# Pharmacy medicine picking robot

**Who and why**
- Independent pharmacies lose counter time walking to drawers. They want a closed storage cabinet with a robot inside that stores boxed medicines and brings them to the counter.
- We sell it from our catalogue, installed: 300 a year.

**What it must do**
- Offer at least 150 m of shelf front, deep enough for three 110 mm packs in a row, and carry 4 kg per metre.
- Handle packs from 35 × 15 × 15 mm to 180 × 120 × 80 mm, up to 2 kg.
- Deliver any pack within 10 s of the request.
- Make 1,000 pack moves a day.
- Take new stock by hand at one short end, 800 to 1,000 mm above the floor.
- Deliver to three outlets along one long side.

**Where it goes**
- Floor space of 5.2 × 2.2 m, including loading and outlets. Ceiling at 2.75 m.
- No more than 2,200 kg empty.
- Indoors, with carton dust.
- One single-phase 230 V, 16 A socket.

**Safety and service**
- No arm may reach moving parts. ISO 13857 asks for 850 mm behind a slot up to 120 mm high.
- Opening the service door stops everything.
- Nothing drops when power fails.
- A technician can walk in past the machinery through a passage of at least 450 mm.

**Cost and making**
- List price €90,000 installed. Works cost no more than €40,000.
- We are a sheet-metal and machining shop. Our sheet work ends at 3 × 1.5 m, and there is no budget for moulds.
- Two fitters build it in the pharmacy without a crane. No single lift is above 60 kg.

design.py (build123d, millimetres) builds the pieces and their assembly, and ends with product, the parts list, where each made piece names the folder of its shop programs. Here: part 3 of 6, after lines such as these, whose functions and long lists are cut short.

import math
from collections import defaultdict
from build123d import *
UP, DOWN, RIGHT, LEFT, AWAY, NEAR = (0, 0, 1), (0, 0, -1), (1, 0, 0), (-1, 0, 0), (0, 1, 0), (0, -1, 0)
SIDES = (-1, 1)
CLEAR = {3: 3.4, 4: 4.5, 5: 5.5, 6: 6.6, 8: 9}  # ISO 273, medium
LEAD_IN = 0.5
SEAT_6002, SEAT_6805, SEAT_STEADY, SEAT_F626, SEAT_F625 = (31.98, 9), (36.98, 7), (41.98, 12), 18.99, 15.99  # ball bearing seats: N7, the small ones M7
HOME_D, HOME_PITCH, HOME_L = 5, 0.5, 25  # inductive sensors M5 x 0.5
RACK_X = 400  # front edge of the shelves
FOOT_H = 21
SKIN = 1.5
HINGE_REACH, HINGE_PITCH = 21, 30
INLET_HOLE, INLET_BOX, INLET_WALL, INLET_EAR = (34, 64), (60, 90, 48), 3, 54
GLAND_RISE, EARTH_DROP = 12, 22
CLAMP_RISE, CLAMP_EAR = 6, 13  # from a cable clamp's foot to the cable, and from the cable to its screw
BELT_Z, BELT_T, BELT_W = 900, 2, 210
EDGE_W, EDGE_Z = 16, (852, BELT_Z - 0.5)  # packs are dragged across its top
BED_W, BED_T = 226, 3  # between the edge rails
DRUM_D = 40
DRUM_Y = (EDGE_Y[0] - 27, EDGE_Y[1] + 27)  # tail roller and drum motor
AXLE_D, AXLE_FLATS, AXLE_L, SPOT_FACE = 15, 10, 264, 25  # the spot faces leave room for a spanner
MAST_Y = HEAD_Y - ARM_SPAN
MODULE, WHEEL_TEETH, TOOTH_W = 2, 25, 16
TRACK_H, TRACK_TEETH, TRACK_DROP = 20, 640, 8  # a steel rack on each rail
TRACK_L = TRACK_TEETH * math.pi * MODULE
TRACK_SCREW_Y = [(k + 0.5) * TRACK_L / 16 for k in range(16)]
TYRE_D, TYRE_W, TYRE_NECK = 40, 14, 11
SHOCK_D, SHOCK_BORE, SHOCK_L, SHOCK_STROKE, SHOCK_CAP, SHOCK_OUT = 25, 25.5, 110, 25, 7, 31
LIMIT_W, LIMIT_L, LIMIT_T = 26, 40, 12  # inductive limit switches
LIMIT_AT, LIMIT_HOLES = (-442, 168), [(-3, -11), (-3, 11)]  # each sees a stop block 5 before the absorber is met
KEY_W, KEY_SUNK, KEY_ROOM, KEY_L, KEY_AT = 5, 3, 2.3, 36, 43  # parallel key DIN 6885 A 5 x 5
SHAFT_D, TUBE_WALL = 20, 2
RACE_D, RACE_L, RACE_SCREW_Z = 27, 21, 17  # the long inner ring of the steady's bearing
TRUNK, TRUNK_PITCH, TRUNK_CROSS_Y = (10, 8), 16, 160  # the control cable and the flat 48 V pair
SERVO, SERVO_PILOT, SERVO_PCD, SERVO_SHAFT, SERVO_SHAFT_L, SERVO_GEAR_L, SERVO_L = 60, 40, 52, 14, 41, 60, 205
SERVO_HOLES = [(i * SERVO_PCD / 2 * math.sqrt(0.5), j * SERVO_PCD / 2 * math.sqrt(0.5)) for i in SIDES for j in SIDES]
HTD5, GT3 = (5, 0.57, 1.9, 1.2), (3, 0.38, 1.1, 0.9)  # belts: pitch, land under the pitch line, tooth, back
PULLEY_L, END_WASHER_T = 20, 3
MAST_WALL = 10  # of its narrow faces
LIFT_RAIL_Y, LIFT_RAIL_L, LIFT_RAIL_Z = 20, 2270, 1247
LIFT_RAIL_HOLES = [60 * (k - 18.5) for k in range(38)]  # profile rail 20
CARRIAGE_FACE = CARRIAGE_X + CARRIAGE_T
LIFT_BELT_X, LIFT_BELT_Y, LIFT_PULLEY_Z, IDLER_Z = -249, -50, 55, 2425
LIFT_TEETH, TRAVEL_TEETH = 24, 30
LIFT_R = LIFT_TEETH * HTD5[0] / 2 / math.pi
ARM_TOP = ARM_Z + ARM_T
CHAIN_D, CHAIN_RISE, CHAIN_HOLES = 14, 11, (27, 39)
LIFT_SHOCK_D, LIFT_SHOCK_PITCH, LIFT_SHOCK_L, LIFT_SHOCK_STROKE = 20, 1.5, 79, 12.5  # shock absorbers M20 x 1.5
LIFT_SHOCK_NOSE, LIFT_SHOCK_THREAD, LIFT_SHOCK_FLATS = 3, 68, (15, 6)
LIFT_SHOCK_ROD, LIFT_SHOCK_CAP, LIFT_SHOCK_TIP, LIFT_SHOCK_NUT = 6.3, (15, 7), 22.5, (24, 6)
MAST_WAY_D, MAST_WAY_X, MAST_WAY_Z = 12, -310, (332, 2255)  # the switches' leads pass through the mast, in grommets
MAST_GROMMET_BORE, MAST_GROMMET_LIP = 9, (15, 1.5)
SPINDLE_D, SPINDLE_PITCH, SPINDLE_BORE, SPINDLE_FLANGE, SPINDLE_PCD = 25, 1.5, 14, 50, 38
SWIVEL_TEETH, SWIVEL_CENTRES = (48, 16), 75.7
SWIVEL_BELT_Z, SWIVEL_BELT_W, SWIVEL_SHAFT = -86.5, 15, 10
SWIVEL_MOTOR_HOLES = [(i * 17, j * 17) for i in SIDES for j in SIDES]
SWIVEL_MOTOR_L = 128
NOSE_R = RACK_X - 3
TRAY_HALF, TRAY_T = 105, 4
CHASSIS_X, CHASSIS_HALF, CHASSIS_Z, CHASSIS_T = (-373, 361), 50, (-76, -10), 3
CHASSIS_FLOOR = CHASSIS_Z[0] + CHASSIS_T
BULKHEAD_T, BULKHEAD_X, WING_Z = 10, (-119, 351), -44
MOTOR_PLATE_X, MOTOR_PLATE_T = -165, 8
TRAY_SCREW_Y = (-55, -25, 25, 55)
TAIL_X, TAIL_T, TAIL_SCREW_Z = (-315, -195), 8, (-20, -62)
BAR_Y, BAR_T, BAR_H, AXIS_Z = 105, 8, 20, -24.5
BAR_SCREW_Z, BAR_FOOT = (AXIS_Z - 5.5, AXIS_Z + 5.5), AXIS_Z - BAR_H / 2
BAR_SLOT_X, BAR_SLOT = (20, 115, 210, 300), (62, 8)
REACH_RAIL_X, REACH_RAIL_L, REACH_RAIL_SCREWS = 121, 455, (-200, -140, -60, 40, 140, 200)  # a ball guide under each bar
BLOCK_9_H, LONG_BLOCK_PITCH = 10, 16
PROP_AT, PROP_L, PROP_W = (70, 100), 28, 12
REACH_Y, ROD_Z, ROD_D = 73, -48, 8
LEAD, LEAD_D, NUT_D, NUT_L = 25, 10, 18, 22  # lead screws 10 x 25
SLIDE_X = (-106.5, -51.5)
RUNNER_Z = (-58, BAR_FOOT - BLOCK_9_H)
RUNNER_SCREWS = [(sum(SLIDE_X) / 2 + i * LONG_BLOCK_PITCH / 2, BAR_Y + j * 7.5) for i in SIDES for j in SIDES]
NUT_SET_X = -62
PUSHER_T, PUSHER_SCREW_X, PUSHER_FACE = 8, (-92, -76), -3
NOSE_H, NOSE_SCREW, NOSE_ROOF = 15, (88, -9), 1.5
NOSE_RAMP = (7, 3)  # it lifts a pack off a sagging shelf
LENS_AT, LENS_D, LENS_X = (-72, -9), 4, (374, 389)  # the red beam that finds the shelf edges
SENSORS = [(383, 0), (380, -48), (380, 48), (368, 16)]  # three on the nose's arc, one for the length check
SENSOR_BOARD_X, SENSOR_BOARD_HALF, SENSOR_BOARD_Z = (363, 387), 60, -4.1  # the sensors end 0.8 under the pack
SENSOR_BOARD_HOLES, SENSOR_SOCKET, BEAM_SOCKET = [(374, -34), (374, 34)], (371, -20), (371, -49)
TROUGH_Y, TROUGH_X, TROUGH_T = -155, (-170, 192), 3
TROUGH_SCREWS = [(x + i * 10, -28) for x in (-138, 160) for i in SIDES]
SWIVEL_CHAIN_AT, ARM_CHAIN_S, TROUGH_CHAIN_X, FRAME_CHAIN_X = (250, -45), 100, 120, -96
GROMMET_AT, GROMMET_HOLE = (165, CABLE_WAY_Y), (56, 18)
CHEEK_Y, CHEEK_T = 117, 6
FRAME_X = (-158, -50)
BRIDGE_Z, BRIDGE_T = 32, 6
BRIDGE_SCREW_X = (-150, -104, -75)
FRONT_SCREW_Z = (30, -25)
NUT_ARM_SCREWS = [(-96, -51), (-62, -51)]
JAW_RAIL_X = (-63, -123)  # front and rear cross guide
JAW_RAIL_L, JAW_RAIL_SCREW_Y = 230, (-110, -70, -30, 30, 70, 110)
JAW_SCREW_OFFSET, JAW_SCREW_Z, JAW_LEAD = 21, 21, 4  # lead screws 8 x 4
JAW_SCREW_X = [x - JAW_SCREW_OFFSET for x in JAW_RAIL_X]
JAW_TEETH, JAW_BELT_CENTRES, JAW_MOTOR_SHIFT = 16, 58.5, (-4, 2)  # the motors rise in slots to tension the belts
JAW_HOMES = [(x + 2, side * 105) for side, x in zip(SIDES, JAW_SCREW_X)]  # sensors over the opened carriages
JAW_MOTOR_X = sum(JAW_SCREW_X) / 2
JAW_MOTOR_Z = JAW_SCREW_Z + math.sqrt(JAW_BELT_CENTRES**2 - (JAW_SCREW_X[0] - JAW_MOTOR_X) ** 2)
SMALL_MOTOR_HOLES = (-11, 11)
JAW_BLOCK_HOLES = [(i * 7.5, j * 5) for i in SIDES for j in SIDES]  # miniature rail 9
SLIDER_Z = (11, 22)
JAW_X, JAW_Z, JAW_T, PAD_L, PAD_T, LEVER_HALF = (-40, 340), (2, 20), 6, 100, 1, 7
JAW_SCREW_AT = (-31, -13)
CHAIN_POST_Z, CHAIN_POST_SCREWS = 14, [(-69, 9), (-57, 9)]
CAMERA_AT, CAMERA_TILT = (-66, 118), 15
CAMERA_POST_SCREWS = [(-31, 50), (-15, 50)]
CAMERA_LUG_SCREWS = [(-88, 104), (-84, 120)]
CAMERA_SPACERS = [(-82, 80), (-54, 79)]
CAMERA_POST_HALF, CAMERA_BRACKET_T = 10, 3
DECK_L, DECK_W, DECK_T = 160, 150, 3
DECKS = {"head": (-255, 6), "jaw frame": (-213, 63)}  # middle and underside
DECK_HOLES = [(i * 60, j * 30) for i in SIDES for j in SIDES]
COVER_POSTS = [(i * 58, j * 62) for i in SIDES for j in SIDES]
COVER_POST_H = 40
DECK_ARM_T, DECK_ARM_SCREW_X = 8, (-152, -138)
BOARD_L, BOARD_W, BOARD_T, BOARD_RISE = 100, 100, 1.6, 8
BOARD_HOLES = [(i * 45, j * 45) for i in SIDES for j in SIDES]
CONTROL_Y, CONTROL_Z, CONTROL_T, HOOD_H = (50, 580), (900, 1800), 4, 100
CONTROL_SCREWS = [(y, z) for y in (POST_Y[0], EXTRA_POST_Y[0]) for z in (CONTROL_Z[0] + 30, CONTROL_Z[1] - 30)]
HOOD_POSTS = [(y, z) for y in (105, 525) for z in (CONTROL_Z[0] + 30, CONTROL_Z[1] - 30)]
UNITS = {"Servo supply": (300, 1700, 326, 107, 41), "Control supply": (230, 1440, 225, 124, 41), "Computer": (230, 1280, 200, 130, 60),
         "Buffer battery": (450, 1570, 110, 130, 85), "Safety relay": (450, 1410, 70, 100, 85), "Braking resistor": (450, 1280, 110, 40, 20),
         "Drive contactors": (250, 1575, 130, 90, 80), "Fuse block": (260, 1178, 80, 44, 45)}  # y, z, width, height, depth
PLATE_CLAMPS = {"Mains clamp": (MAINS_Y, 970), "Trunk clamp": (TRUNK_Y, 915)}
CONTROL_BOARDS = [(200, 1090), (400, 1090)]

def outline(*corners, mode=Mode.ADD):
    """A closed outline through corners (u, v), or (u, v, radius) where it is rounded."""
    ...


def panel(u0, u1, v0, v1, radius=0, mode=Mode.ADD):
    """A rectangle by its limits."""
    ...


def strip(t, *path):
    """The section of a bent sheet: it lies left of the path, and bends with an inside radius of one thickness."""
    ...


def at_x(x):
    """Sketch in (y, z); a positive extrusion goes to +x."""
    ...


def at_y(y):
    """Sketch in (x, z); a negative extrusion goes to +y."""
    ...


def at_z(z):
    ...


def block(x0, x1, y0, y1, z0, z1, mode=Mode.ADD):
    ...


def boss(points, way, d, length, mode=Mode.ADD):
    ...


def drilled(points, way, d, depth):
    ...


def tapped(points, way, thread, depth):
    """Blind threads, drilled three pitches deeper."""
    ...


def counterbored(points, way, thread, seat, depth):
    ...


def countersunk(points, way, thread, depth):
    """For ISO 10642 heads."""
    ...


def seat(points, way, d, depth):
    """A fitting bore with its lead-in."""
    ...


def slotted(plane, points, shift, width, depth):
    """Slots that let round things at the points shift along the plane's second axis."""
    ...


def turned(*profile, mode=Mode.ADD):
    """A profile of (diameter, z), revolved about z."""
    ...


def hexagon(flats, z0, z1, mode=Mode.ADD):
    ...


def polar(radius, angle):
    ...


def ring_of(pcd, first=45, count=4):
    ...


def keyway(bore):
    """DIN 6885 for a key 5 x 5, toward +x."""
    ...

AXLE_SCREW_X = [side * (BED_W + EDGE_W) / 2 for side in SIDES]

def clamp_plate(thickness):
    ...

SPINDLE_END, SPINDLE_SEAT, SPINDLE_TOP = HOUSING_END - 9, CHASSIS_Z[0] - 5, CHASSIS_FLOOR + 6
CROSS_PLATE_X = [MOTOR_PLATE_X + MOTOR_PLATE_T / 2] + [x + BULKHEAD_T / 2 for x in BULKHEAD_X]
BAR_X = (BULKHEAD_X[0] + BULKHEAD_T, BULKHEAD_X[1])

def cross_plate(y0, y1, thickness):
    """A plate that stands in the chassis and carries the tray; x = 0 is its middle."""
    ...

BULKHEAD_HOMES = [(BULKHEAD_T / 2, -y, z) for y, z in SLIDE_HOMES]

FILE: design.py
def make_bulkhead():
    """Its outer face looks to +x."""
    out = BULKHEAD_T / 2
    with BuildPart() as plate:
        cross_plate(-112, 112, BULKHEAD_T)
        seat([(-out, y, AXIS_Z) for y in (-REACH_Y, 0, REACH_Y)], RIGHT, SEAT_F626, BULKHEAD_T)
        drilled(BULKHEAD_HOMES, LEFT, HOME_D, BULKHEAD_T)
        drilled([(out, *LENS_AT)], LEFT, CLEAR[3], BULKHEAD_T)
        counterbored([(out, i * BAR_Y, z) for i in SIDES for z in BAR_SCREW_Z] + [(out, 0, ROD_Z)], LEFT, 4, 4.5, BULKHEAD_T)
        drilled([(out, i * NOSE_SCREW[0], NOSE_SCREW[1]) for i in SIDES], LEFT, 3, BULKHEAD_T)
    return plate.part


def make_motor_plate():
    out = MOTOR_PLATE_T / 2
    with BuildPart() as plate:
        cross_plate(-62, REACH_Y + 20, MOTOR_PLATE_T)
        drilled([(out, y, AXIS_Z) for y in (0, REACH_Y)], LEFT, 22.1, MOTOR_PLATE_T)
        drilled([(out, y + u, AXIS_Z + v) for y in (0, REACH_Y) for u, v in ring_of(28)], LEFT, CLEAR[3], MOTOR_PLATE_T)
    return plate.part


def make_tail_block():
    y, top = CHASSIS_HALF - CHASSIS_T, DECKS["head"][1]
    with BuildPart() as plate:
        with BuildSketch(at_x(0)):
            panel(-y, y, CHASSIS_FLOOR + 5, top, 3)
            panel(-33, 33, -58, -5, 8, mode=Mode.SUBTRACT)
        extrude(amount=TAIL_T / 2, both=True)
        tapped([(0, v, top) for u, v in DECK_HOLES[:2]], DOWN, 3, 7)
        for side in SIDES:
            tapped([(0, side * y, z) for z in TAIL_SCREW_Z], (0, -side, 0), 4, 9)
    return plate.part


def make_guide_bar():
    with BuildPart() as bar:
        with BuildSketch(at_y(0)):
            panel(*BAR_X, AXIS_Z - BAR_H / 2, AXIS_Z + BAR_H / 2)
            with Locations(*[(x, AXIS_Z) for x in BAR_SLOT_X]):
                SlotOverall(*BAR_SLOT, mode=Mode.SUBTRACT)
        extrude(amount=BAR_T / 2, both=True)
        for y in (BAR_T / 2, 1 - BAR_T / 2):  # a rib stays along each edge
            with BuildSketch(at_y(y)):
                panel(BAR_X[0] + 18, BAR_X[1] - 17, BAR_FOOT + 3, BAR_FOOT + BAR_H - 3, 5.5)
            extrude(amount=1, mode=Mode.SUBTRACT)
        drilled([((a + b) / 2, -BAR_T / 2, AXIS_Z) for a, b in zip(BAR_SLOT_X, BAR_SLOT_X[1:])], AWAY, CLEAR[3], BAR_T)
        tapped([(REACH_RAIL_X + x, 0, BAR_FOOT) for x in REACH_RAIL_SCREWS], UP, 3, 6)
        tapped([(BAR_X[0], 0, z) for z in BAR_SCREW_Z], RIGHT, 4, 12)
        tapped([(BAR_X[1], 0, z) for z in BAR_SCREW_Z], LEFT, 4, 12)
    return bar.part


TRAY_SCREWS = [(x, y, 0) for x in CROSS_PLATE_X for y in TRAY_SCREW_Y]
PROP_SCREWS = [(PROP_AT[0], side * PROP_AT[1], 0) for side in SIDES]


def make_tray():
    with BuildPart() as tray:
        with BuildSketch():
            outline((MOTOR_PLATE_X - 4, -TRAY_HALF, 6), (CHASSIS_X[1], -TRAY_HALF), (CHASSIS_X[1], TRAY_HALF), (MOTOR_PLATE_X - 4, TRAY_HALF, 6))
            panel(SLIDE_X[0], 340, -PUSHER_T / 2 - 0.4, PUSHER_T / 2 + 0.4, 3.5, mode=Mode.SUBTRACT)
        extrude(amount=-TRAY_T)
        countersunk(TRAY_SCREWS + PROP_SCREWS, DOWN, 3, TRAY_T)
    return tray.part


def make_tray_block():
    """It stands on a guide bar and bears the tray's edge; the origin is its screw's."""
    foot = BAR_FOOT + BAR_H
    with BuildPart() as prop:
        block(-PROP_L / 2, PROP_L / 2, -5, PROP_W - 5, foot, -TRAY_T)
        drilled([(0, 0, foot)], UP, 3, -foot)
        drilled([(i * 9, -5, (foot - TRAY_T) / 2 + j * 2.4) for i in SIDES for j in SIDES], AWAY, 2.8, PROP_W)
    return prop.part


def make_nose():
    """Its edge is an arc about the swivel axis."""
    back, (run, drop), board_top = CHASSIS_X[1], NOSE_RAMP, SENSOR_BOARD_Z + BOARD_T
    with BuildPart() as nose:
        turned((0, -NOSE_H), (2 * NOSE_R, -NOSE_H), (2 * NOSE_R, -drop), (2 * (NOSE_R - run), 0), (0, 0))
        block(back, RACK_X, -TRAY_HALF, TRAY_HALF, -NOSE_H, 0, Mode.INTERSECT)
        with BuildSketch(at_z(-NOSE_H)):  # room for the sensor board
            Circle(NOSE_R - run - 0.5)
            panel(back, RACK_X, -SENSOR_BOARD_HALF - 2, SENSOR_BOARD_HALF + 2, mode=Mode.INTERSECT)
        extrude(amount=NOSE_H - NOSE_ROOF, mode=Mode.SUBTRACT)
        boss([(x, y, board_top) for x, y in SENSOR_BOARD_HOLES], UP, 8, -board_top)
        countersunk([(x, y, 0) for x, y in SENSOR_BOARD_HOLES], DOWN, 3, -board_top)
        drilled([(x, y, 0) for x, y in SENSORS], DOWN, 6, NOSE_ROOF)
        drilled([(back, *LENS_AT)], RIGHT, LENS_D + 0.2, RACK_X - back)
        drilled([(back, i * NOSE_SCREW[0], NOSE_SCREW[1]) for i in SIDES], RIGHT, CLEAR[3], 10)
        drilled([(back + 10, i * NOSE_SCREW[0], NOSE_SCREW[1]) for i in SIDES], RIGHT, 6.5, 25)
    return nose.part


def nut_seat(y):
    seat([(SLIDE_X[1], y, AXIS_Z)], LEFT, NUT_D, NUT_L)
    drilled([(SLIDE_X[1], y, AXIS_Z)], LEFT, LEAD_D + 2, SLIDE_X[1] - SLIDE_X[0])
    drilled([(NUT_SET_X, y - 14, AXIS_Z)], AWAY, 4, 7)


def make_pusher_slide():
    with BuildPart() as slide:
        block(*SLIDE_X, -14, 14, -58, -TRAY_T - 1)
        nut_seat(0)
        seat([(SLIDE_X[1], 0, ROD_Z)], LEFT, 10, SLIDE_X[1] - SLIDE_X[0])
        tapped([(x, 0, -TRAY_T - 1) for x in PUSHER_SCREW_X], DOWN, 3, 8)
    return slide.part


def runner_holes(side):
    """A slide's screws: up into the ball carriage, and from the cheek."""
    drilled([(x, side * y, RUNNER_Z[0]) for x, y in RUNNER_SCREWS], UP, CLEAR[3], RUNNER_Z[1] - RUNNER_Z[0])
    tapped([(x, side * CHEEK_Y, z) for x, z in NUT_ARM_SCREWS], (0, -side, 0), 4, 12)


def make_nut_arm():
    foot, top = RUNNER_Z
    with BuildPart() as arm:
        with BuildSketch(at_x(SLIDE_X[0])):
            outline((REACH_Y - 14, foot, 8), (CHEEK_Y, foot), (CHEEK_Y, top), (REACH_Y + 14, top, 7), (REACH_Y + 14, -11, 3), (REACH_Y - 14, -11, 3))
        extrude(amount=SLIDE_X[1] - SLIDE_X[0])
        nut_seat(REACH_Y)
        runner_holes(1)
    return arm.part


def make_pusher():
    foot = -TRAY_T - 1
    with BuildPart() as pusher:
        with BuildSketch(at_y(0)):
            outline((-100, foot), (-68, foot), (-68, 1, 3.5), (PUSHER_FACE, 1), (PUSHER_FACE, 15, 1), (-12, 15, 2), (-24, 10, 6), (-100, 10, 2))
        extrude(amount=PUSHER_T / 2, both=True)
        drilled([(x, 0, 10) for x in PUSHER_SCREW_X], DOWN, CLEAR[3], 10 - foot)
    return pusher.part


def make_chain_trough():
    z = CHASSIS_Z[0] - TROUGH_T
    with BuildPart() as trough:
        with BuildSketch(at_x(TROUGH_X[0])):
            strip(TROUGH_T, (TROUGH_Y - 17, z + 18), (TROUGH_Y - 17, z), (TROUGH_Y + 16, z))
        extrude(amount=TROUGH_X[1] - TROUGH_X[0])
        with BuildSketch(at_z(z)):
            for (x0, y), (x1, _) in (TROUGH_SCREWS[:2], TROUGH_SCREWS[2:]):
                outline((x0 - 20, TROUGH_Y), (x1 + 20, TROUGH_Y), (x1 + 20, y - 16, 5), (x1 + 8, y - 4, 5), (x1 + 8, y + 10, 3), (x0 - 8, y + 10, 3), (x0 - 8, y - 4, 5), (x0 - 20, y - 16, 5))
        extrude(amount=TROUGH_T)
        drilled([(x, y, z) for x, y in TROUGH_SCREWS], UP, CLEAR[3], TROUGH_T)
        drilled([(TROUGH_CHAIN_X + s, TROUGH_Y, z) for s in CHAIN_HOLES], UP, 3, TROUGH_T)
    return trough.part


def make_board_deck():
    with BuildPart() as deck:
        with BuildSketch():
            RectangleRounded(DECK_L, DECK_W, 3)
            RectangleRounded(70, 70, 8, mode=Mode.SUBTRACT)  # air for the board
            with Locations((-DECK_L / 2, 0), (DECK_L / 2, 0)):
                RectangleRounded(28, 84, 5, mode=Mode.SUBTRACT)
        extrude(amount=DECK_T)
        drilled([(x, y, 0) for x, y in DECK_HOLES], UP, CLEAR[3], DECK_T)
        drilled([(x, y, 0) for x, y in COVER_POSTS + BOARD_HOLES], UP, 3, DECK_T)
    return deck.part


def make_board_cover():
    """z = 0 is the deck's top."""
    top, y, front, back, foot = COVER_POST_H + SKIN, DECK_W / 2 + 1 + SKIN, DECK_L / 2, -DECK_L / 2 - 3, -1
    with BuildPart() as cover:
        with BuildSketch(at_x(back + 16)):
            strip(SKIN, (y, foot), (y, top), (-y, top), (-y, foot))
        extrude(amount=front - back - 16)
        with BuildSketch(at_y(0)):
            strip(SKIN, (0, top), (back + 12, top), (back, top - 12), (back, foot))
        extrude(amount=y - 4.5, both=True)
        for plane in (at_y(y), at_y(SKIN - y)):
            with BuildSketch(plane):
                outline((back + 20, foot), (back + 20, top - 6), (back + 6, top - 6), (back, top - 12), (back, foot))
            extrude(amount=SKIN)
        with BuildSketch(at_y(0)):
            with Locations(*[(x, 17) for x in (-44, -35, -26, -4, 5, 14)]):
                SlotOverall(30, 3, rotation=50)
        extrude(amount=y, both=True, mode=Mode.SUBTRACT)
        drilled([(u, v, top) for u, v in COVER_POSTS], DOWN, CLEAR[3], SKIN)
    return cover.part


def make_motor_board():
    with BuildPart() as board:
        with BuildSketch():
            Rectangle(BOARD_L, BOARD_W)
            with Locations(*BOARD_HOLES):
                Circle(1.6, mode=Mode.SUBTRACT)
        extrude(amount=BOARD_T)
    return board.part


SENSOR_BOARD_CORNERS = [(SENSOR_BOARD_X[0], -SENSOR_BOARD_HALF), (SENSOR_BOARD_X[1] - 3, -SENSOR_BOARD_HALF), (SENSOR_BOARD_X[1], -35),
                        (SENSOR_BOARD_X[1], 35), (SENSOR_BOARD_X[1] - 3, SENSOR_BOARD_HALF), (SENSOR_BOARD_X[0], SENSOR_BOARD_HALF)]


def make_sensor_board():
    with BuildPart() as board:
        with BuildSketch():
            outline(*SENSOR_BOARD_CORNERS)
            with Locations(*SENSOR_BOARD_HOLES):
                Circle(1.6, mode=Mode.SUBTRACT)
        extrude(amount=BOARD_T)
    return board.part


# ======== Jaw frame and jaws

def make_runner():
    """It joins the near cheek to its ball carriage, as the nut arm does on the far side."""
    with BuildPart() as runner:
        block(*SLIDE_X, -CHEEK_Y, CHEEK_Y - 2 * BAR_Y, *RUNNER_Z)
        runner_holes(-1)
    return runner.part


def make_cheek():
    (x0, x1), mx, mz = FRAME_X, JAW_MOTOR_X, JAW_MOTOR_Z
    plain = [(x, BRIDGE_Z + BRIDGE_T / 2) for x in BRIDGE_SCREW_X] + CHAIN_POST_SCREWS
    with BuildPart() as cheek:
        with BuildSketch(at_y(0)):
            outline((x1, RUNNER_Z[0]), (x1, 41), (mx + 25, 41, 8), (mx + 16, mz + 17, 12), (mx - 16, mz + 17, 12), (mx - 25, 41, 8), (x0, 41, 3), (x0, 6, 8), (SLIDE_X[0], 6, 12), (SLIDE_X[0], RUNNER_Z[0], 4))
            with Locations((-83, AXIS_Z)):
                SlotOverall(30, 16, mode=Mode.SUBTRACT)
        extrude(amount=CHEEK_T / 2, both=True)
        for side in SIDES:
            seat([(x, side * CHEEK_T / 2, JAW_SCREW_Z) for x in JAW_SCREW_X], (0, -side, 0), SEAT_F625, CHEEK_T)
        slotted(at_y(CHEEK_T / 2), [(mx, mz)], JAW_MOTOR_SHIFT, 14.2, CHEEK_T)
        slotted(at_y(CHEEK_T / 2), [(mx + dx, mz) for dx in SMALL_MOTOR_HOLES], JAW_MOTOR_SHIFT, CLEAR[3], CHEEK_T)
        drilled([(x, -CHEEK_T / 2, z) for x, z in plain], AWAY, CLEAR[3], CHEEK_T)
        drilled([(x, -CHEEK_T / 2, z) for x, z in NUT_ARM_SCREWS], AWAY, CLEAR[4], CHEEK_T)
        tapped([(x1, 0, z) for z in FRONT_SCREW_Z], LEFT, 3, 8)
    return cheek.part


DECK_ARM_SCREWS = [(x, y, BRIDGE_Z) for x in DECK_ARM_SCREW_X for _, y in DECK_HOLES[:2]]
BRIDGE_HOMES = [(x, y, BRIDGE_Z) for x, y in JAW_HOMES]


def make_bridge():
    """The jaw frame's top plate; the cross guides hang under it."""
    with BuildPart() as bridge:
        with BuildSketch(at_z(BRIDGE_Z)):
            panel(*FRAME_X, -CHEEK_Y, CHEEK_Y)
            with Locations(*[(sum(JAW_RAIL_X) / 2, y) for y in (-70, 0, 70)]):
                RectangleRounded(36, 58, 7, mode=Mode.SUBTRACT)
        extrude(amount=BRIDGE_T)
        drilled([(x, y, BRIDGE_Z) for x in JAW_RAIL_X for y in JAW_RAIL_SCREW_Y], UP, 3, BRIDGE_T)
        countersunk(DECK_ARM_SCREWS, UP, 3, BRIDGE_T)
        drilled(BRIDGE_HOMES, UP, HOME_D, BRIDGE_T)
        for side in SIDES:
            tapped([(x, side * CHEEK_Y, BRIDGE_Z + BRIDGE_T / 2) for x in BRIDGE_SCREW_X], (0, -side, 0), 3, 8)
    return bridge.part


POST_SCREWS = [(i * 5, 44) for i in SIDES]


def make_front_plate():
    half = [(113, 23, 8), (113, -36, 3), (126, -36, 3), (126, 41, 4), (45, 41, 10), (30, 51, 6)]
    with BuildPart() as plate:
        with BuildSketch(at_x(0)):
            outline(*half, *[(-y, *rest) for y, *rest in half[::-1]])
        extrude(amount=CHEEK_T)
        drilled([(0, i * (CHEEK_Y + CHEEK_T / 2), z) for i in SIDES for z in FRONT_SCREW_Z] + [(0, y, z) for y, z in POST_SCREWS], RIGHT, CLEAR[3], CHEEK_T)
    return plate.part


def make_jaw_carriage():
    """x = 0 and y = 0 lie on the jaw's pivot."""
    (z0, z1), nut = SLIDER_Z, -JAW_SCREW_OFFSET
    with BuildPart() as carriage:
        block(nut - 11, 12, -10, 10, z0, z1)
        block(nut - 11, -11, -10, 10, z0, BRIDGE_Z - 1)
        seat([(nut, -10, JAW_SCREW_Z)], AWAY, 14, 20)
        counterbored([(x, y, z0) for x, y in JAW_BLOCK_HOLES], UP, 3, 5.5, z1 - z0)
        drilled([(0, 0, z0)], UP, 4, z1 - z0)
        drilled([(nut - 11, 0, JAW_SCREW_Z)], RIGHT, 3, 6)
    return carriage.part


def make_jaw_lever():
    """It pivots on the front carriage; the rear carriage's pin runs in its slot."""
    front, rear = JAW_RAIL_X
    with BuildPart() as lever:
        with BuildSketch(at_z(JAW_Z[0])):
            outline((rear - 13, -LEVER_HALF, 6), (-3, -LEVER_HALF, 1), (-3, LEVER_HALF, 1), (rear - 13, LEVER_HALF, 6))
        extrude(amount=JAW_Z[1] - JAW_Z[0])
        block(rear - 13, JAW_X[0], -LEVER_HALF, LEVER_HALF, SLIDER_Z[0] - 0.1, JAW_Z[1], Mode.SUBTRACT)
        for width, depth in ((9.6, 3), (5.1, 9)):
            with BuildSketch(at_z(JAW_Z[0])):
                with Locations((front, 0)):
                    Circle(width / 2)
                with Locations((rear - 2, 0)):
                    SlotCenterToCenter(5, width)
            extrude(amount=depth, mode=Mode.SUBTRACT)
        drilled([(x, -LEVER_HALF, sum(JAW_Z) / 2) for x in JAW_SCREW_AT], AWAY, 3, 2 * LEVER_HALF)
    return lever.part


def make_jaw():
    """y = 0 lies on the lever, and the gripping face looks to +y; z = 0 is its middle."""
    half = (JAW_Z[1] - JAW_Z[0]) / 2
    with BuildPart() as jaw:
        with BuildSketch(at_y(0)):
            panel(*JAW_X, -half, half, 2)
        extrude(amount=-JAW_T)
        countersunk([(x, JAW_T, 0) for x in JAW_SCREW_AT], NEAR, 3, JAW_T)
    return jaw.part


def make_jaw_pad():
    with BuildPart() as pad:
        with BuildSketch(at_y(JAW_T)):
            panel(JAW_X[1] - PAD_L, JAW_X[1] - 1, -8, 8, 2)
        extrude(amount=-PAD_T)
    return pad.part


def make_chain_post():
    top = CHAIN_POST_Z
    with BuildPart() as post:
        block(-75, -51, TROUGH_Y - 11, -CHEEK_Y - CHEEK_T, top - 10, top)
        tapped([(x, -CHEEK_Y - CHEEK_T, z) for x, z in CHAIN_POST_SCREWS], NEAR, 3, 8)
        drilled([(FRAME_CHAIN_X + s, TROUGH_Y, top) for s in CHAIN_HOLES], DOWN, 3, 10)
    return post.part


def make_deck_arm():
    (middle, top), foot = DECKS["jaw frame"], BRIDGE_Z + BRIDGE_T
    with BuildPart() as arm:
        with BuildSketch(at_y(0)):
            outline((FRAME_X[0], foot), (-132, foot), (-132, top, 3), (middle - 68, top, 2), (middle - 68, top - 8, 2), (-170, top - 9, 8))
        extrude(amount=DECK_ARM_T / 2, both=True)
        tapped([(x, 0, foot) for x in DECK_ARM_SCREW_X], UP, 3, 8)
        tapped([(middle + DECK_HOLES[-1][0], 0, top)], DOWN, 3, 7)
        drilled([(middle + DECK_HOLES[0][0], 0, top)], DOWN, 3, 9)
    return arm.part


def make_camera_post():
    back = FRAME_X[1] + CHEEK_T
    with BuildPart() as post:
        with BuildSketch(at_y(0)):
            outline((back, 25), (-20, 25, 3), (-8, 38, 3), (-8, 57, 2), (back, 57))
        extrude(amount=CAMERA_POST_HALF, both=True)
        tapped([(back, y, z) for y, z in POST_SCREWS], RIGHT, 3, 7)
        drilled([(x, -CAMERA_POST_HALF, z) for x, z in CAMERA_POST_SCREWS], AWAY, 4, 2 * CAMERA_POST_HALF)
    return post.part


def make_camera_bracket():
    with BuildPart() as bracket:
        with BuildSketch(at_y(0)):
            outline((-6, 42, 2), (-6, 64, 4), (-40, 86, 8), (-70, 86, 6), (-84.5, 91, 2), (-75.5, 126, 3), (-89, 129, 4), (-98, 92, 12), (-90, 74, 8), (-50, 70, 8), (-39, 58, 4), (-39, 42, 2))
        extrude(amount=CAMERA_BRACKET_T / 2, both=True)
        drilled([(x, -CAMERA_BRACKET_T / 2, z) for x, z in CAMERA_POST_SCREWS + CAMERA_SPACERS + CAMERA_LUG_SCREWS], AWAY, CLEAR[4], CAMERA_BRACKET_T)
    return bracket.part


# ======== Control plate: x = 0 lies on the posts, the units stand toward -x

def unit_screws(name):
    y, z, width, *_ = UNITS[name]
    return [(y + i * (width / 2 + 7), z) for i in SIDES]


EARTH_AT = (505, 1220)


def make_control_plate():
    with BuildPart() as plate:
        with BuildSketch(at_x(0)):
            panel(*CONTROL_Y, *CONTROL_Z, 4)
        extrude(amount=-CONTROL_T)
        drilled([(0, y, z) for y, z in CONTROL_SCREWS], LEFT, CLEAR[6], CONTROL_T)
        drilled([(0, y, z) for y, z in HOOD_POSTS + [EARTH_AT] + [(y + CLAMP_EAR, z) for y, z in PLATE_CLAMPS.values()] + [p for name in UNITS for p in unit_screws(name)]], LEFT, 4, CONTROL_T)
        drilled([(0, y + u, z + v) for y, z in CONTROL_BOARDS for u, v in BOARD_HOLES], LEFT, 3, CONTROL_T)
    return plate.part


def make_control_hood():
    """Its top and bottom lips stop short of the plate, so that air and cables pass."""
    (y0, y1), (z0, z1), face = CONTROL_Y, CONTROL_Z, -CONTROL_T - HOOD_H - SKIN
    with BuildPart() as hood:
        with BuildSketch(at_z(z0 + 5)):
            strip(SKIN, (-CONTROL_T - 1, y1), (face, y1), (face, y0), (-CONTROL_T - 1, y0))
        extrude(amount=z1 - z0 - 10)
        with BuildSketch(at_y(y1 - 5)):
            strip(SKIN, (-CONTROL_T - 12, z1), (face, z1), (face, z0), (-CONTROL_T - 12, z0))
        extrude(amount=y1 - y0 - 10)
        with BuildSketch(at_x(face)):
            with Locations(((y0 + y1) / 2, z0 + 110), ((y0 + y1) / 2, z1 - 110)):
                with GridLocations(110, 14, 3, 6):
                    SlotOverall(90, 4)
        extrude(amount=SKIN, mode=Mode.SUBTRACT)
        drilled([(face, y, z) for y, z in HOOD_POSTS], RIGHT, CLEAR[4], SKIN)
    return hood.part


# ======== Bought parts

CAP_HEAD = {3: (5.5, 2.5), 4: (7, 3), 5: (8.5, 4), 6: (10, 5), 8: (13, 6)}  # ISO 4762: head, key
BUTTON_HEAD = {3: (5.7, 2), 4: (7.6, 2.5), 5: (9.5, 3), 6: (10.5, 4)}  # ISO 7380
NUT = {3: (5.5, 2.4), 4: (7, 3.2), 5: (8, 4.7), 6: (10, 5.2), 8: (13, 6.8)}  # ISO 4032


def shank(d, length):
    return (0, -length), (0.78 * d, -length), (d, 0.11 * d - length)


def make_cap_screw(d, length):
    head, key = CAP_HEAD[d]
    with BuildPart() as screw:
        turned(*shank(d, length), (d, 0), (head, 0), (head, 0.9 * d), (0.9 * head, d), (0, d))
        hexagon(key, 0.45 * d, d, Mode.SUBTRACT)
    return screw.part


def make_button_screw(d, length):
    head, key = BUTTON_HEAD[d]
    with BuildPart() as screw:
        turned(*shank(d, length), (d, 0), (head, 0), (head, 0.08 * d), (0.8 * head, 0.36 * d), (0.45 * head, 0.55 * d), (0, 0.55 * d))
        hexagon(key, 0.22 * d, d, Mode.SUBTRACT)
    return screw.part


def make_sunk_screw(d, length):
    with BuildPart() as screw:
        turned(*shank(d, length), (d, -0.62 * d), (2.24 * d, 0), (0, 0))
        hexagon(BUTTON_HEAD[d][1], -0.44 * d, 0, Mode.SUBTRACT)
    return screw.part


def make_set_screw(d, length):
    with BuildPart() as screw:
        turned(*shank(d, length), (d, 0), (0, 0))
        hexagon(d / 2, -1.9, 0, Mode.SUBTRACT)
    return screw.part


def make_threaded_rod(d, length):
    with BuildPart() as rod:
        turned(*shank(d, length), (d, 0), (0, 0))
    return rod.part


def make_hexagon_screw(d, length):
    with BuildPart() as screw:
        turned(*shank(d, length), (d, 0), (0, 0))
        hexagon(NUT[d][0], 0, 4)
    return screw.part


def make_tapping_screw(d, length):
    head, height = {2.9: (5.5, 2.4), 3.9: (7.4, 3.2)}[d]
    with BuildPart() as screw:
        turned((0, -length), (0.2 * d, -length), (d, 0.8 * d - length), (d, 0), (head, 0), (head, 0.6 * height), (0.65 * head, height), (0, height))
        block(-d / 2, d / 2, -0.4, 0.4, height / 2, height, Mode.SUBTRACT)
        block(-0.4, 0.4, -d / 2, d / 2, height / 2, height, Mode.SUBTRACT)
    return screw.part


def make_shoulder_screw():
    with BuildPart() as screw:
        turned(*shank(4, 8), (4, 0), (5, 0), (5, 6), (9, 6), (9, 8.8), (0, 8.8))
        hexagon(2.5, 6.5, 9, Mode.SUBTRACT)
    return screw.part


def make_nut(d, size=None):
    flats, height = size or NUT[d]
    with BuildPart() as nut:
        hexagon(flats, 0, height)
        drilled([(0, 0, 0)], UP, d, height)
    return nut.part


SLOT_NUT_HAMMER_THREAD = 6  # thread diameter
SLOT_NUT_HAMMER_L = 19  # length of the hammer head, across the groove
SLOT_NUT_HAMMER_W = 7.8  # width of the head, which passes the opening
SLOT_NUT_HAMMER_B = 5  # thickness under the lips
SLOT_NUT_HAMMER_BEVEL = 2.5  # bevel at the head's lower ends
SLOT_NUT_HAMMER_RIB = 2.2  # height of the neck that stands in the opening


def make_slot_nut_hammer_nut():
    with BuildPart() as nut:
        with BuildSketch(Plane.YZ):
            with BuildLine():
                Polyline((-SLOT_NUT_HAMMER_L / 2, 0), (-SLOT_NUT_HAMMER_L / 2, SLOT_NUT_HAMMER_BEVEL - SLOT_NUT_HAMMER_B), (SLOT_NUT_HAMMER_BEVEL - SLOT_NUT_HAMMER_L / 2, -SLOT_NUT_HAMMER_B), (SLOT_NUT_HAMMER_L / 2 - SLOT_NUT_HAMMER_BEVEL, -SLOT_NUT_HAMMER_B), (SLOT_NUT_HAMMER_L / 2, SLOT_NUT_HAMMER_BEVEL - SLOT_NUT_HAMMER_B), (SLOT_NUT_HAMMER_L / 2, 0), close=True)
            make_face()
        extrude(amount=SLOT_NUT_HAMMER_W / 2, both=True)
        with BuildSketch() as plan:
            Rectangle(SLOT_NUT_HAMMER_W, SLOT_NUT_HAMMER_L)
            fillet([v for v in plan.vertices() if v.X * v.Y > 0], SLOT_NUT_HAMMER_W * 0.45)  # two corners are round, so that it can turn one way
        extrude(amount=-SLOT_NUT_HAMMER_B, mode=Mode.INTERSECT)
        with BuildSketch() as neck:
            Rectangle(SLOT_NUT_HAMMER_W, SLOT_NUT_HAMMER_W)
            fillet([v for v in neck.vertices() if v.X * v.Y > 0], SLOT_NUT_HAMMER_W * 0.45)  # the neck's other corners stop it at a quarter turn
        extrude(amount=SLOT_NUT_HAMMER_RIB)
        Cylinder(SLOT_NUT_HAMMER_THREAD / 2, 4 * SLOT_NUT_HAMMER_B, mode=Mode.SUBTRACT)
    return nut.part


def make_ring(bore, outer, length):
    """Washers, shims, bushes and spacers."""
    with BuildPart() as ring:
        turned((bore, 0), (outer, 0), (outer, length), (bore, length))
    return ring.part

def make_round_nut(bore, outer, length, screw, at, tip, flange=None):
    """A lead screw's nut: a set screw's tip stands in its side."""
    with BuildPart() as nut:
        turned((bore + 0.1, 0), (outer - 0.04, 0), (outer - 0.04, length), (bore + 0.1, length))
        if flange:
            d, thick = flange
            turned((bore + 0.1, length), (d, length), (d, length + thick), (bore + 0.1, length + thick))
        drilled([(-tip, 0, at)], LEFT, screw + 0.1, outer)
    return nut.part


def make_flanged_ring(bore, outer, length, flange, thick):
    """A bush or a bearing's outer ring; z = 0 is the flange's outer face."""
    with BuildPart() as ring:
        turned((bore, 0), (flange, 0), (flange, thick), (outer, thick), (outer, length), (bore, length))
    return ring.part


def make_race(bore, outer, length):
    with BuildPart() as ring:
        turned((bore, 0.3), (bore + 0.6, 0), (outer - 0.6, 0), (outer, 0.3), (outer, length - 0.3), (outer - 0.6, length), (bore + 0.6, length), (bore, length - 0.3))
    return ring.part


def make_steady_race():
    """Two set screws lock it to the shaft."""
    with BuildPart() as ring:
        turned((SHAFT_D, 0), (RACE_D, 0), (RACE_D, RACE_L), (SHAFT_D, RACE_L))
        for out in (LEFT, AWAY):
            drilled([(0, 0, RACE_SCREW_Z)], out, 4, RACE_D)
    return ring.part


def make_dowel(d, length):
    with BuildPart() as pin:
        boss([(0, 0, 0)], UP, d, length)
        chamfer(pin.edges().filter_by(GeomType.CIRCLE), d / 10)
    return pin.part


def make_standoff(d, flats, length, stud):
    with BuildPart() as post:
        hexagon(flats, 0, length)
        boss([(0, 0, 0)], DOWN, d, stud)
        drilled([(0, 0, length)], DOWN, d, stud)
    return post.part


def make_key():
    with BuildPart() as key:
        with BuildSketch(at_x(0)):
            SlotOverall(KEY_L, KEY_W, rotation=90)
        extrude(amount=KEY_W)
    return key.part


def make_lock_nut():
    with BuildPart() as nut:
        turned((SPINDLE_D, 0), (38, 0), (38, 5), (32, 7), (SPINDLE_D, 7))
        with PolarLocations(19, 4):
            Box(4, 5, 20, mode=Mode.SUBTRACT)
    return nut.part


def make_levelling_foot(stud, base):
    with BuildPart() as foot:
        turned((0, 0), (base, 0), (base, 4), (20, 9.5), (17, 12), (7, 12), (7, FOOT_H), (8, FOOT_H), (8, FOOT_H + stud - 1), (6.5, FOOT_H + stud), (0, FOOT_H + stud))
        hexagon(10, FOOT_H - 5, FOOT_H)
    return foot.part


def make_lift_shock_absorber():  # in one piece, with its rod out
    (cap_d, cap_h), (flats, flats_l) = LIFT_SHOCK_CAP, LIFT_SHOCK_FLATS
    with BuildPart() as absorber:
        boss([(0, 0, 0)], DOWN, LIFT_SHOCK_D - 2 * LIFT_SHOCK_PITCH, LIFT_SHOCK_L)
        boss([(0, 0, -LIFT_SHOCK_NOSE)], DOWN, LIFT_SHOCK_D, LIFT_SHOCK_THREAD)
        for side in SIDES:
            block(-flats, flats, side * flats / 2, side * flats, -LIFT_SHOCK_L, flats_l - LIFT_SHOCK_L, Mode.SUBTRACT)
        boss([(0, 0, 0)], UP, LIFT_SHOCK_ROD, LIFT_SHOCK_TIP)
        boss([(0, 0, LIFT_SHOCK_TIP)], DOWN, cap_d, cap_h)
        chamfer(absorber.edges().group_by(Axis.Z)[-1], 2)
    return absorber.part


def make_shock_absorber():  # in one piece, with its rod out
    tip = SHOCK_STROKE + SHOCK_CAP
    with BuildPart() as absorber:
        turned((0, -SHOCK_L), (SHOCK_D - 2, -SHOCK_L), (SHOCK_D, 1 - SHOCK_L), (SHOCK_D, -1), (SHOCK_D - 2, 0), (8, 0), (8, SHOCK_STROKE), (20, SHOCK_STROKE), (20, tip, 2), (0, tip))
    return absorber.part


def make_limit_switch():
    """It looks to -x."""
    return make_case(LIMIT_W, LIMIT_L, LIMIT_T, LIMIT_HOLES, CLEAR[4], LIMIT_T)


def make_roller_stud(neck, width):
    with BuildPart() as stud:
        turned(*shank(10, 16), (10, 1), (12, 1), (12, neck + width), (0, neck + width))
        hexagon(17, 0, neck - 0.5)
        hexagon(5, neck + width - 5, neck + width, Mode.SUBTRACT)
    return stud.part


def make_roller_tyre():
    with BuildPart() as tyre:
        turned((12.1, TYRE_NECK), (TYRE_D, TYRE_NECK, 1.5), (TYRE_D, TYRE_NECK + TYRE_W, 1.5), (12.1, TYRE_NECK + TYRE_W))
    return tyre.part


def pulley_teeth(belt, teeth, length, flange, z=0):
    pitch, land, tooth, _ = belt
    tip, step = teeth * pitch / 2 / math.pi - land, 360 / teeth
    with BuildSketch(at_z(z)) as section:
        outline(*[polar(r, (k + f) * step) for k in range(teeth) for r, f in ((tip, -0.17), (tip, 0.17), (tip - 1.1 * tooth, 0.3), (tip - 1.1 * tooth, 0.7))])
    extrude(section.sketch, amount=length, dir=UP)
    if flange:
        boss([(0, 0, z), (0, 0, z + length - flange)], UP, 2 * tip + 4, flange)


def make_keyed_pulley(teeth, hub=0):
    with BuildPart() as pulley:
        pulley_teeth(HTD5, teeth, PULLEY_L, 1.5)
        if hub:
            end, step = PULLEY_L + hub, PULLEY_L + hub - SEAT_6805[1]
            turned((0, PULLEY_L), (28, PULLEY_L), (28, step), (25, step), (25, end - LEAD_IN), (24, end), (0, end))
        drilled([(0, 0, 0)], UP, SERVO_SHAFT, PULLEY_L + hub)
        keyway(SERVO_SHAFT)
    return pulley.part


def make_idler_wheel():
    with BuildPart() as pulley:
        pulley_teeth(HTD5, LIFT_TEETH, PULLEY_L, 1.5)
        drilled([(0, 0, 0)], UP, 20.1, PULLEY_L)
    return pulley.part


def make_hub_pulley(belt, teeth, length, bore, key=0):
    """The hub lies under z = 0, its set screw toward +x."""
    with BuildPart() as pulley:
        pulley_teeth(belt, teeth, length, 1)
        boss([(0, 0, 0)], DOWN, bore + 10, 7)
        drilled([(0, 0, -7)], UP, bore, length + 7)
        drilled([(0, 0, -3.5)], RIGHT, 3, bore + 5)
        if key:  # DIN 6885
            block(-(bore + key) / 2, 0, -key / 2, key / 2, -7, length, Mode.SUBTRACT)
    return pulley.part


def make_swivel_wheel():
    """z = 0 lies under the spindle's flange, which its rim surrounds."""
    foot = SWIVEL_BELT_Z - SWIVEL_BELT_W / 2 - SPINDLE_SEAT
    with BuildPart() as pulley:
        pulley_teeth(HTD5, SWIVEL_TEETH[0], SWIVEL_BELT_W + 2, 0, foot)
        boss([(0, 0, 0)], DOWN, 28.6, SPINDLE_SEAT - ARM_TOP)
        drilled([(0, 0, 0)], UP, SPINDLE_FLANGE + 1, SWIVEL_BELT_W)
        seat([(0, 0, 0)], DOWN, SPINDLE_D, SPINDLE_SEAT - ARM_TOP)
        drilled([(x, y, 0) for x, y in ring_of(SPINDLE_PCD)], DOWN, 4, -foot)
    return pulley.part


def make_belt(belt, teeth, centres, width):
    """Round one pulley at the origin and one on +x."""
    pitch, land, _, back = belt
    r1, r2 = (n * pitch / 2 / math.pi for n in teeth)
    touch = math.degrees(math.acos((r1 - r2) / centres))
    with BuildPart() as loop:
        with BuildSketch():  # without its teeth
            for h, mode in ((back, Mode.ADD), (-land, Mode.SUBTRACT)):
                with BuildLine():
                    first = CenterArc((0, 0), r1 + h, touch, 360 - 2 * touch)
                    second = CenterArc((centres, 0), r2 + h, -touch, 2 * touch)
                    Line(first @ 1, second @ 0)
                    Line(second @ 1, first @ 0)
                make_face(mode=mode)
        extrude(amount=width / 2, both=True)
    return loop.part


TRACK_HOLES = [(MODULE - TRACK_H, y, 0) for y in TRACK_SCREW_Y]


def make_travel_rack():
    """DIN 867; x = 0 is the pitch line, and each end lies in the middle of a gap."""
    # It comes in two lengths, whose butt joint is left out
    pitch, slope, back, root = math.pi * MODULE, math.tan(math.radians(20)), MODULE - TRACK_H, -1.25 * MODULE
    cogs = [(x, (k + 0.5) * pitch + side * (pitch / 4 - x * slope)) for k in range(TRACK_TEETH) for x, side in ((root, -1), (MODULE, -1), (MODULE, 1), (root, 1))]
    with BuildPart() as track:
        with BuildSketch():
            add(Face(Wire.make_polygon([(back, 0), (root, 0), *cogs, (root, TRACK_L), (back, TRACK_L)])))
        extrude(amount=TOOTH_W / 2, both=True)
        drilled(TRACK_HOLES, RIGHT, 5, 11)
    return track.part


def make_toothed_plate():  # its teeth are left out
    return clamp_plate(LIFT_BELT_X + LIFT_R - HTD5[1] - CARRIAGE_FACE)


def make_servo():
    with BuildPart() as servo:
        boss([(0, 0, 0)], UP, SERVO_PILOT, 3)
        boss([(0, 0, 0)], DOWN, SERVO, SERVO_GEAR_L)
        with BuildSketch(at_z(15 - SERVO_GEAR_L)):
            RectangleRounded(SERVO + 0.4, SERVO + 0.4, 7)
        extrude(amount=SERVO_GEAR_L - 15 - SERVO_L)
        drilled([(0, 0, 3)], DOWN, 17.1, 13)
        drilled([(x, y, 0) for x, y in SERVO_HOLES], DOWN, 5, 12)
        drilled([(SERVO / 2 + 0.2, 0, z) for z in SERVO_PLUG_Z], LEFT, 16, 3)
    return servo.part


SERVO_PLUG_Z = (-150, -187)


def make_servo_plug():
    with BuildPart() as plug:
        turned((0, -3), (16, -3), (16, 0), (26, 0), (26, 4), (21, 4), (21, 14), (27, 14), (27, 28), (22, 30), (22, 44), (14, 50), (0, 50))
    return plug.part


def make_servo_shaft():
    with BuildPart() as shaft:
        boss([(0, 0, -10)], UP, 17, SERVO_SHAFT_L - PULLEY_L + 10)
        boss([(0, 0, 0)], UP, SERVO_SHAFT, SERVO_SHAFT_L)
        block(4, 9, -2.5, 2.5, SERVO_SHAFT_L - 18, SERVO_SHAFT_L - 2)
        drilled([(0, 0, SERVO_SHAFT_L)], DOWN, 5, 13)
    return shaft.part


SMALL_MOTOR = (28, 92, 14, [(u, 0) for u in SMALL_MOTOR_HOLES], 5, 25)  # diameter, length, pilot, tapped holes, shaft, its length
SCREW_MOTOR = (36, 110, 22, ring_of(28), 6, 27)


def make_gear_motor(size):
    d, length, pilot, holes, shaft, _ = size
    with BuildPart() as motor:
        turned((0, -length), (d - 3, -length), (d - 3, 14 - length), (d, 14 - length), (d, -31), (d - 1.5, -31), (d - 1.5, -29), (d, -29), (d, 0), (pilot, 0), (pilot, 1.5), (0, 1.5))
        drilled([(0, 0, 1.5)], DOWN, shaft + 0.1, 9.5)
        drilled([(x, y, 0) for x, y in holes], DOWN, 3, 7)
    return motor.part


def make_motor_shaft(d, length, flat, key=0):
    with BuildPart() as shaft:
        boss([(0, 0, -8)], UP, d, length + 8)
        if flat:
            block(d / 2 - 0.5, d, -d, d, length - flat, length, Mode.SUBTRACT)
        if key:
            block(-d / 2 - 0.4 * key, 0, -key / 2, key / 2, length - 18, length - 2)
    return shaft.part


def make_swivel_motor():
    with BuildPart() as motor:
        with BuildSketch():
            RectangleRounded(44, 44, 4)
        extrude(amount=-34)
        boss([(0, 0, 0)], UP, 30, 3)
        boss([(22, 0, -17.5)], RIGHT, 32, SWIVEL_MOTOR_L - 22)
        drilled([(0, 0, 3)], DOWN, SWIVEL_SHAFT + 0.1, 11)
        drilled([(s, t, 0) for s, t in SWIVEL_MOTOR_HOLES], DOWN, 4, 8)
    return motor.part


def make_clamp_coupling(bore, outer, length):
    with BuildPart() as coupling:
        Cylinder(outer / 2, length)
        Cylinder(bore / 2, length, mode=Mode.SUBTRACT)
        block(0, outer, -0.5, 0.5, -length, length, Mode.SUBTRACT)
        drilled([((outer + bore) / 4, outer / 8, i * length / 4) for i in SIDES], AWAY, (outer - bore) / 3, outer)
    return coupling.part


LEAD_X = (BAR_X[0] + 1.5, BAR_X[1] - 1.5)


def screw_spindle(d, journal, z0, z1, ends):
    """Its journals reach so far beyond the thread, and have lead-ins."""
    low, high = z0 - ends[0], z1 + ends[1]
    turned((0, low), (journal - 1, low), (journal, low + LEAD_IN), (journal, z0), (d, z0), (d, z1), (journal, z1), (journal, high - LEAD_IN), (journal - 1, high), (0, high))


def make_lead_screw():
    with BuildPart() as screw:
        screw_spindle(LEAD_D, 6, 0, LEAD_X[1] - LEAD_X[0], (27, 6.5))
    return screw.part


def make_jaw_screw():
    """The driven end looks to +z."""
    with BuildPart() as screw:
        screw_spindle(8, 5, 1 - CHEEK_Y, CHEEK_Y - 1, (5.5, SMALL_MOTOR[5] + 1))
        block(2, 5, -5, 5, CHEEK_Y + 10, CHEEK_Y + 30, Mode.SUBTRACT)
    return screw.part


def make_guide_rod():
    with BuildPart() as rod:
        boss([(BAR_X[0], 0, 0)], RIGHT, ROD_D, BAR_X[1] - BAR_X[0])
        drilled([(BAR_X[0], 0, 0)], RIGHT, 4, 12)
        drilled([(BAR_X[1], 0, 0)], LEFT, 4, 12)
    return rod.part


RAIL_20, RAIL_9 = (20, 14.6, 17.5), (9, 7.4, 6.5)  # width, waist, height


def rail_section(size, length, play=0, mode=Mode.ADD):
    w, n, h = size[0] / 2 + play, size[1] / 2 + play, size[2]
    half = [(w, 0), (w, 0.45 * h), (n, 0.58 * h), (n, 0.68 * h), (w, 0.8 * h), (w, h + play)]
    with BuildSketch(at_x(-length / 2)) as section:
        outline(*half, *[(-y, z) for y, z in half[::-1]])
    extrude(section.sketch, amount=length, dir=RIGHT, mode=mode)


def make_lift_rail():
    with BuildPart() as rail:
        rail_section(RAIL_20, LIFT_RAIL_L)
        with Locations(*[(x, 0, RAIL_20[2]) for x in LIFT_RAIL_HOLES]):
            CounterBoreHole(3, 4.75, 8.5, 20)
    return rail.part


def make_miniature_rail(length):
    with BuildPart() as rail:
        rail_section(RAIL_9, length)
        with Locations((0, 0, RAIL_9[2])):
            with GridLocations(20, 1, (length + 10) // 20, 1):
                CounterBoreHole(1.75, 3, 3.5, 10)
    return rail.part


BLOCK_20_HOLES = [(i * 18, j * 16, 30) for i in SIDES for j in SIDES]
BLOCK_9_HOLES = [(y, x, BLOCK_9_H) for x, y in JAW_BLOCK_HOLES]
LONG_BLOCK_HOLES = [(x - sum(SLIDE_X) / 2, y - BAR_Y, BLOCK_9_H) for x, y in RUNNER_SCREWS]


def make_lift_block():
    with BuildPart() as carriage:
        block(-25.25, 25.25, -22, 22, 4.6, 30)
        block(-38.75, 38.75, -21.3, 21.3, 4.6, 28.7)
        rail_section(RAIL_20, 80, 0.15, Mode.SUBTRACT)
        drilled(BLOCK_20_HOLES, DOWN, 5, 6)
    return carriage.part


def make_miniature_block(length, holes):
    with BuildPart() as carriage:
        block(5 - length / 2, length / 2 - 5, -10, 10, 2, BLOCK_9_H)
        block(-length / 2, length / 2, -9.7, 9.7, 2, 9.6)
        rail_section(RAIL_9, length + 1, 0.15, Mode.SUBTRACT)
        drilled(holes, DOWN, 3, 3)
    return carriage.part


def make_chain_end(width=2 * CHAIN_RISE):
    """A cable chain's end link; the chain leaves toward -x, and its pins lie along y."""
    y = width / 2
    with BuildPart() as link:
        block(0, 20, -y, y, 0, 2 * CHAIN_RISE)
        block(0, 20, 2 - y, y - 2, 2, 2 * CHAIN_RISE - 2, Mode.SUBTRACT)
        block(20, 45, -y, y, 0, 2)
        drilled([(s, 0, 0) for s in CHAIN_HOLES], UP, CLEAR[3], 2)
    return link.part


def make_camera():
    with BuildPart() as camera:
        with BuildSketch(at_y(0)):
            outline((-94, 99, 3), (-76, 95), (-68, 124), (-87, 128, 3))
        extrude(amount=CAMERA_POST_HALF, both=True)
        face = Plane(origin=(CAMERA_AT[0], 0, CAMERA_AT[1]), x_dir=AWAY, z_dir=(math.cos(math.radians(CAMERA_TILT)), 0, -math.sin(math.radians(CAMERA_TILT))))
        with BuildSketch(face):
            RectangleRounded(70, 56, 10)
        extrude(amount=10, both=True)
        with BuildSketch(face.offset(10)):
            Circle(10)
            Circle(7, mode=Mode.SUBTRACT)
        extrude(amount=5)
        drilled([(x, -CAMERA_POST_HALF, z) for x, z in CAMERA_LUG_SCREWS], AWAY, 4, 2 * CAMERA_POST_HALF)
    return camera.part


def make_case(width, height, depth, holes, d, deep):
    """A bought device that stands on z = 0, with its fixing holes."""
    with BuildPart() as case:
        with BuildSketch():
            RectangleRounded(width, height, 3)
        extrude(amount=depth)
        chamfer(case.edges().group_by(Axis.Z)[-1], 1)
        drilled([(x, y, 0) for x, y in holes], UP, d, deep)
    return case.part


def make_control_unit(name):
    _, _, width, height, depth = UNITS[name]
    with BuildPart() as unit:
        block(-width / 2, width / 2, -height / 2, height / 2, 0, depth)
        block(-width / 2 - 14, width / 2 + 14, -15, 15, 0, 2)
        with Locations((0, 0, depth)):
            with GridLocations(10, 1, int(width / 10) - 2, 1):
                Box(4, height * 0.6, 4, mode=Mode.SUBTRACT)
        drilled([(i * (width / 2 + 7), 0, 0) for i in SIDES], UP, CLEAR[4], 2)
    return unit.part


def make_home_sensor():
    with BuildPart() as sensor:
        boss([(0, 0, 0)], DOWN, HOME_D, HOME_L)
    return sensor.part


def make_light_grid():
    x = BED_W / 2 + EDGE_W
    with BuildPart() as grid:
        with BuildSketch(at_y(-10)):
            panel(-x, x, 0, 140)
            panel(EDGE_W - x, x - EDGE_W, 0, 120, mode=Mode.SUBTRACT)
        extrude(amount=24)
        for side in SIDES:
            block(side * x, side * (x - EDGE_W), -10, 8, 0, 4)
        drilled([(u, 0, 0) for u in AXLE_SCREW_X], UP, CLEAR[4], 4)
    return grid.part


def make_drum_motor_shell():
    with BuildPart() as shell:
        Cylinder(DRUM_D / 2, BELT_W)
        Cylinder(AXLE_D / 2 + 0.05, BELT_W, mode=Mode.SUBTRACT)
    return shell.part


def make_infeed_belt():
    with BuildPart() as belt:
        with BuildSketch(at_x(0)):
            SlotCenterToCenter(DRUM_Y[1] - DRUM_Y[0], DRUM_D + 2 * BELT_T)
            SlotCenterToCenter(DRUM_Y[1] - DRUM_Y[0], DRUM_D, mode=Mode.SUBTRACT)
        extrude(amount=BELT_W / 2, both=True)
    return belt.part


def make_hinge_leaf(side):
    """About the hinge's axis: the frame's leaf (-1) has the outer knuckles and the pin."""
    spans = [(-30, -10.2), (10.2, 30)] if side < 0 else [(-10, 10)]
    with BuildPart() as leaf:
        block(side * 7, side * 30, 3, 6, -30, 30)
        for z0, z1 in spans:
            boss([(0, 0, z0)], UP, 10, z1 - z0)
            block(side * 2, side * 8, 3, 5.5, z0, z1)
        boss([(0, 0, -30)], UP, 5 if side < 0 else 5.1, 60, Mode.ADD if side < 0 else Mode.SUBTRACT)
        drilled([(side * HINGE_REACH, 3, i * HINGE_PITCH / 2) for i in SIDES], AWAY, CLEAR[6], 3)
    return leaf.part


def make_door_handle():
    with BuildPart() as handle:
        with BuildSketch(at_x(0)):
            outline((0, -67), (0, -53), (-26, -53, 6), (-26, 53, 6), (0, 53), (0, 67), (-38, 67, 16), (-38, -67, 16))
        extrude(amount=8, both=True)
        drilled([(0, 0, i * 60) for i in SIDES], NEAR, 6, 12)
    return handle.part


def make_door_lock():
    with BuildPart() as lock:
        block(-55, 15, 0, 4, -40, 40)
        block(-55, -21, -21.4, 25, -40, 40)
        drilled([(0, 0, i * 25) for i in SIDES], AWAY, CLEAR[6], 4)
    return lock.part


def make_stop_button():
    with BuildPart() as button:
        turned((0, -45), (22, -45), (22, 0), (29.5, 0), (29.5, 11), (20, 11), (20, 20), (40, 24), (40, 39, 8), (0, 39))
    return button.part


def make_reset_button():
    with BuildPart() as button:
        turned((0, -45), (22, -45), (22, 0), (29.5, 0), (29.5, 10), (23, 10), (23, 12), (0, 12))
    return button.part


def make_key_switch():
    """Its key stays with the fitter."""
    with BuildPart() as switch:
        turned((0, -45), (22, -45), (22, 0), (29.5, 0), (29.5, 12), (0, 12))
        block(-0.8, 0.8, -4, 4, 6, 13, Mode.SUBTRACT)
    return switch.part


def make_cable_clamp(*sizes):
    d, back = sizes[0], -TRUNK_PITCH * (len(sizes) - 1) - sizes[0] / 2 - 2
    with BuildPart() as clamp:
        with BuildSketch(at_y(0)):
            outline((back, 0), (CLAMP_EAR + 6, 0), (CLAMP_EAR + 6, 2), (d / 2 + 2, 2), (d / 2 + 2, CLAMP_RISE + d / 2 + 2, 4), (back, CLAMP_RISE + d / 2 + 2, 4))
            for k, size in enumerate(sizes):
                with Locations((-TRUNK_PITCH * k, CLAMP_RISE)):
                    Circle(size / 2, mode=Mode.SUBTRACT)
        extrude(amount=6, both=True)
        drilled([(CLAMP_EAR, 0, 0)], UP, CLEAR[4], 2)
    return clamp.part


def make_grommet():
    length, width = GROMMET_HOLE
    with BuildPart() as grommet:
        for more, height, mode in ((0, CHASSIS_T, Mode.ADD), (4, -1.2, Mode.ADD), (-5, CHASSIS_T, Mode.SUBTRACT), (-5, -1.2, Mode.SUBTRACT)):
            with BuildSketch():
                SlotOverall(length + more, width + more)
            extrude(amount=height, mode=mode)
        mirror(about=at_z(CHASSIS_T / 2))
    return grommet.part


def make_mast_grommet():
    bore, (lip_d, lip_t) = MAST_GROMMET_BORE, MAST_GROMMET_LIP
    with BuildPart() as grommet:
        turned((bore, lip_t), (lip_d, lip_t), (lip_d, 0), (MAST_WAY_D, 0), (MAST_WAY_D, -MAST_WALL),
               (lip_d, -MAST_WALL), (lip_d, -MAST_WALL - lip_t), (bore, -MAST_WALL - lip_t))
    return grommet.part


def make_mains_inlet():
    x, y = (size / 2 - 0.25 for size in INLET_HOLE)
    with BuildPart() as inlet:
        block(-x - 2, x + 2, -y - 2.5, y + 2.5, 0, 2.5)
        block(-x, x, -y, y, -28, 0)
        block(-x - 0.7, x + 0.7, -5, 5, -4, -SKIN - 0.1)
        block(-14.5, 14.5, -28, -7, -20, 2.5, Mode.SUBTRACT)
        block(-10, 10, 6, 27, 2.5, 5)
    return inlet.part


def make_inlet_box():
    """It shuts in the inlet's terminals; z = 0 lies on the panel."""
    width, height, depth = INLET_BOX
    with BuildPart() as case:
        with BuildSketch():
            RectangleRounded(width, height, 6)
        extrude(amount=depth)
        with BuildSketch():
            SlotCenterToCenter(2 * INLET_EAR, 16, rotation=90)
        extrude(amount=INLET_WALL)
        with BuildSketch():
            RectangleRounded(width - 2 * INLET_WALL, height - 2 * INLET_WALL, 3)
        extrude(amount=depth - INLET_WALL, mode=Mode.SUBTRACT)
        boss([(0, GLAND_RISE, depth)], DOWN, 26, 8)
        drilled([(0, GLAND_RISE, depth)], DOWN, 16, 8)
        drilled([(0, -EARTH_DROP, depth)], DOWN, 6, INLET_WALL)
        drilled([(0, i * INLET_EAR, 0) for i in SIDES], UP, CLEAR[4], INLET_WALL)
    return case.part


def make_cable_gland():
    with BuildPart() as gland:
        turned((0, -8), (16, -8), (16, 0), (15.2, 0), (15.2, 5.5), (21.2, 5.5), (21.2, 19), (15.2, 25), (0, 25))
        hexagon(19, 0, 3.5)
        drilled([(0, 0, -8)], UP, 7, 33)
    return gland.part


# ======== Assembly, step by step

PLACES, BODIES = defaultdict(list), defaultdict(list, cabinet=[])
JOINS, JOINTS, COUPLES, LOOPS, FASTENERS = [], [], [], [], {}
HERE = Location()
MAST_AT = Pos(0, MAST_Y, 0)
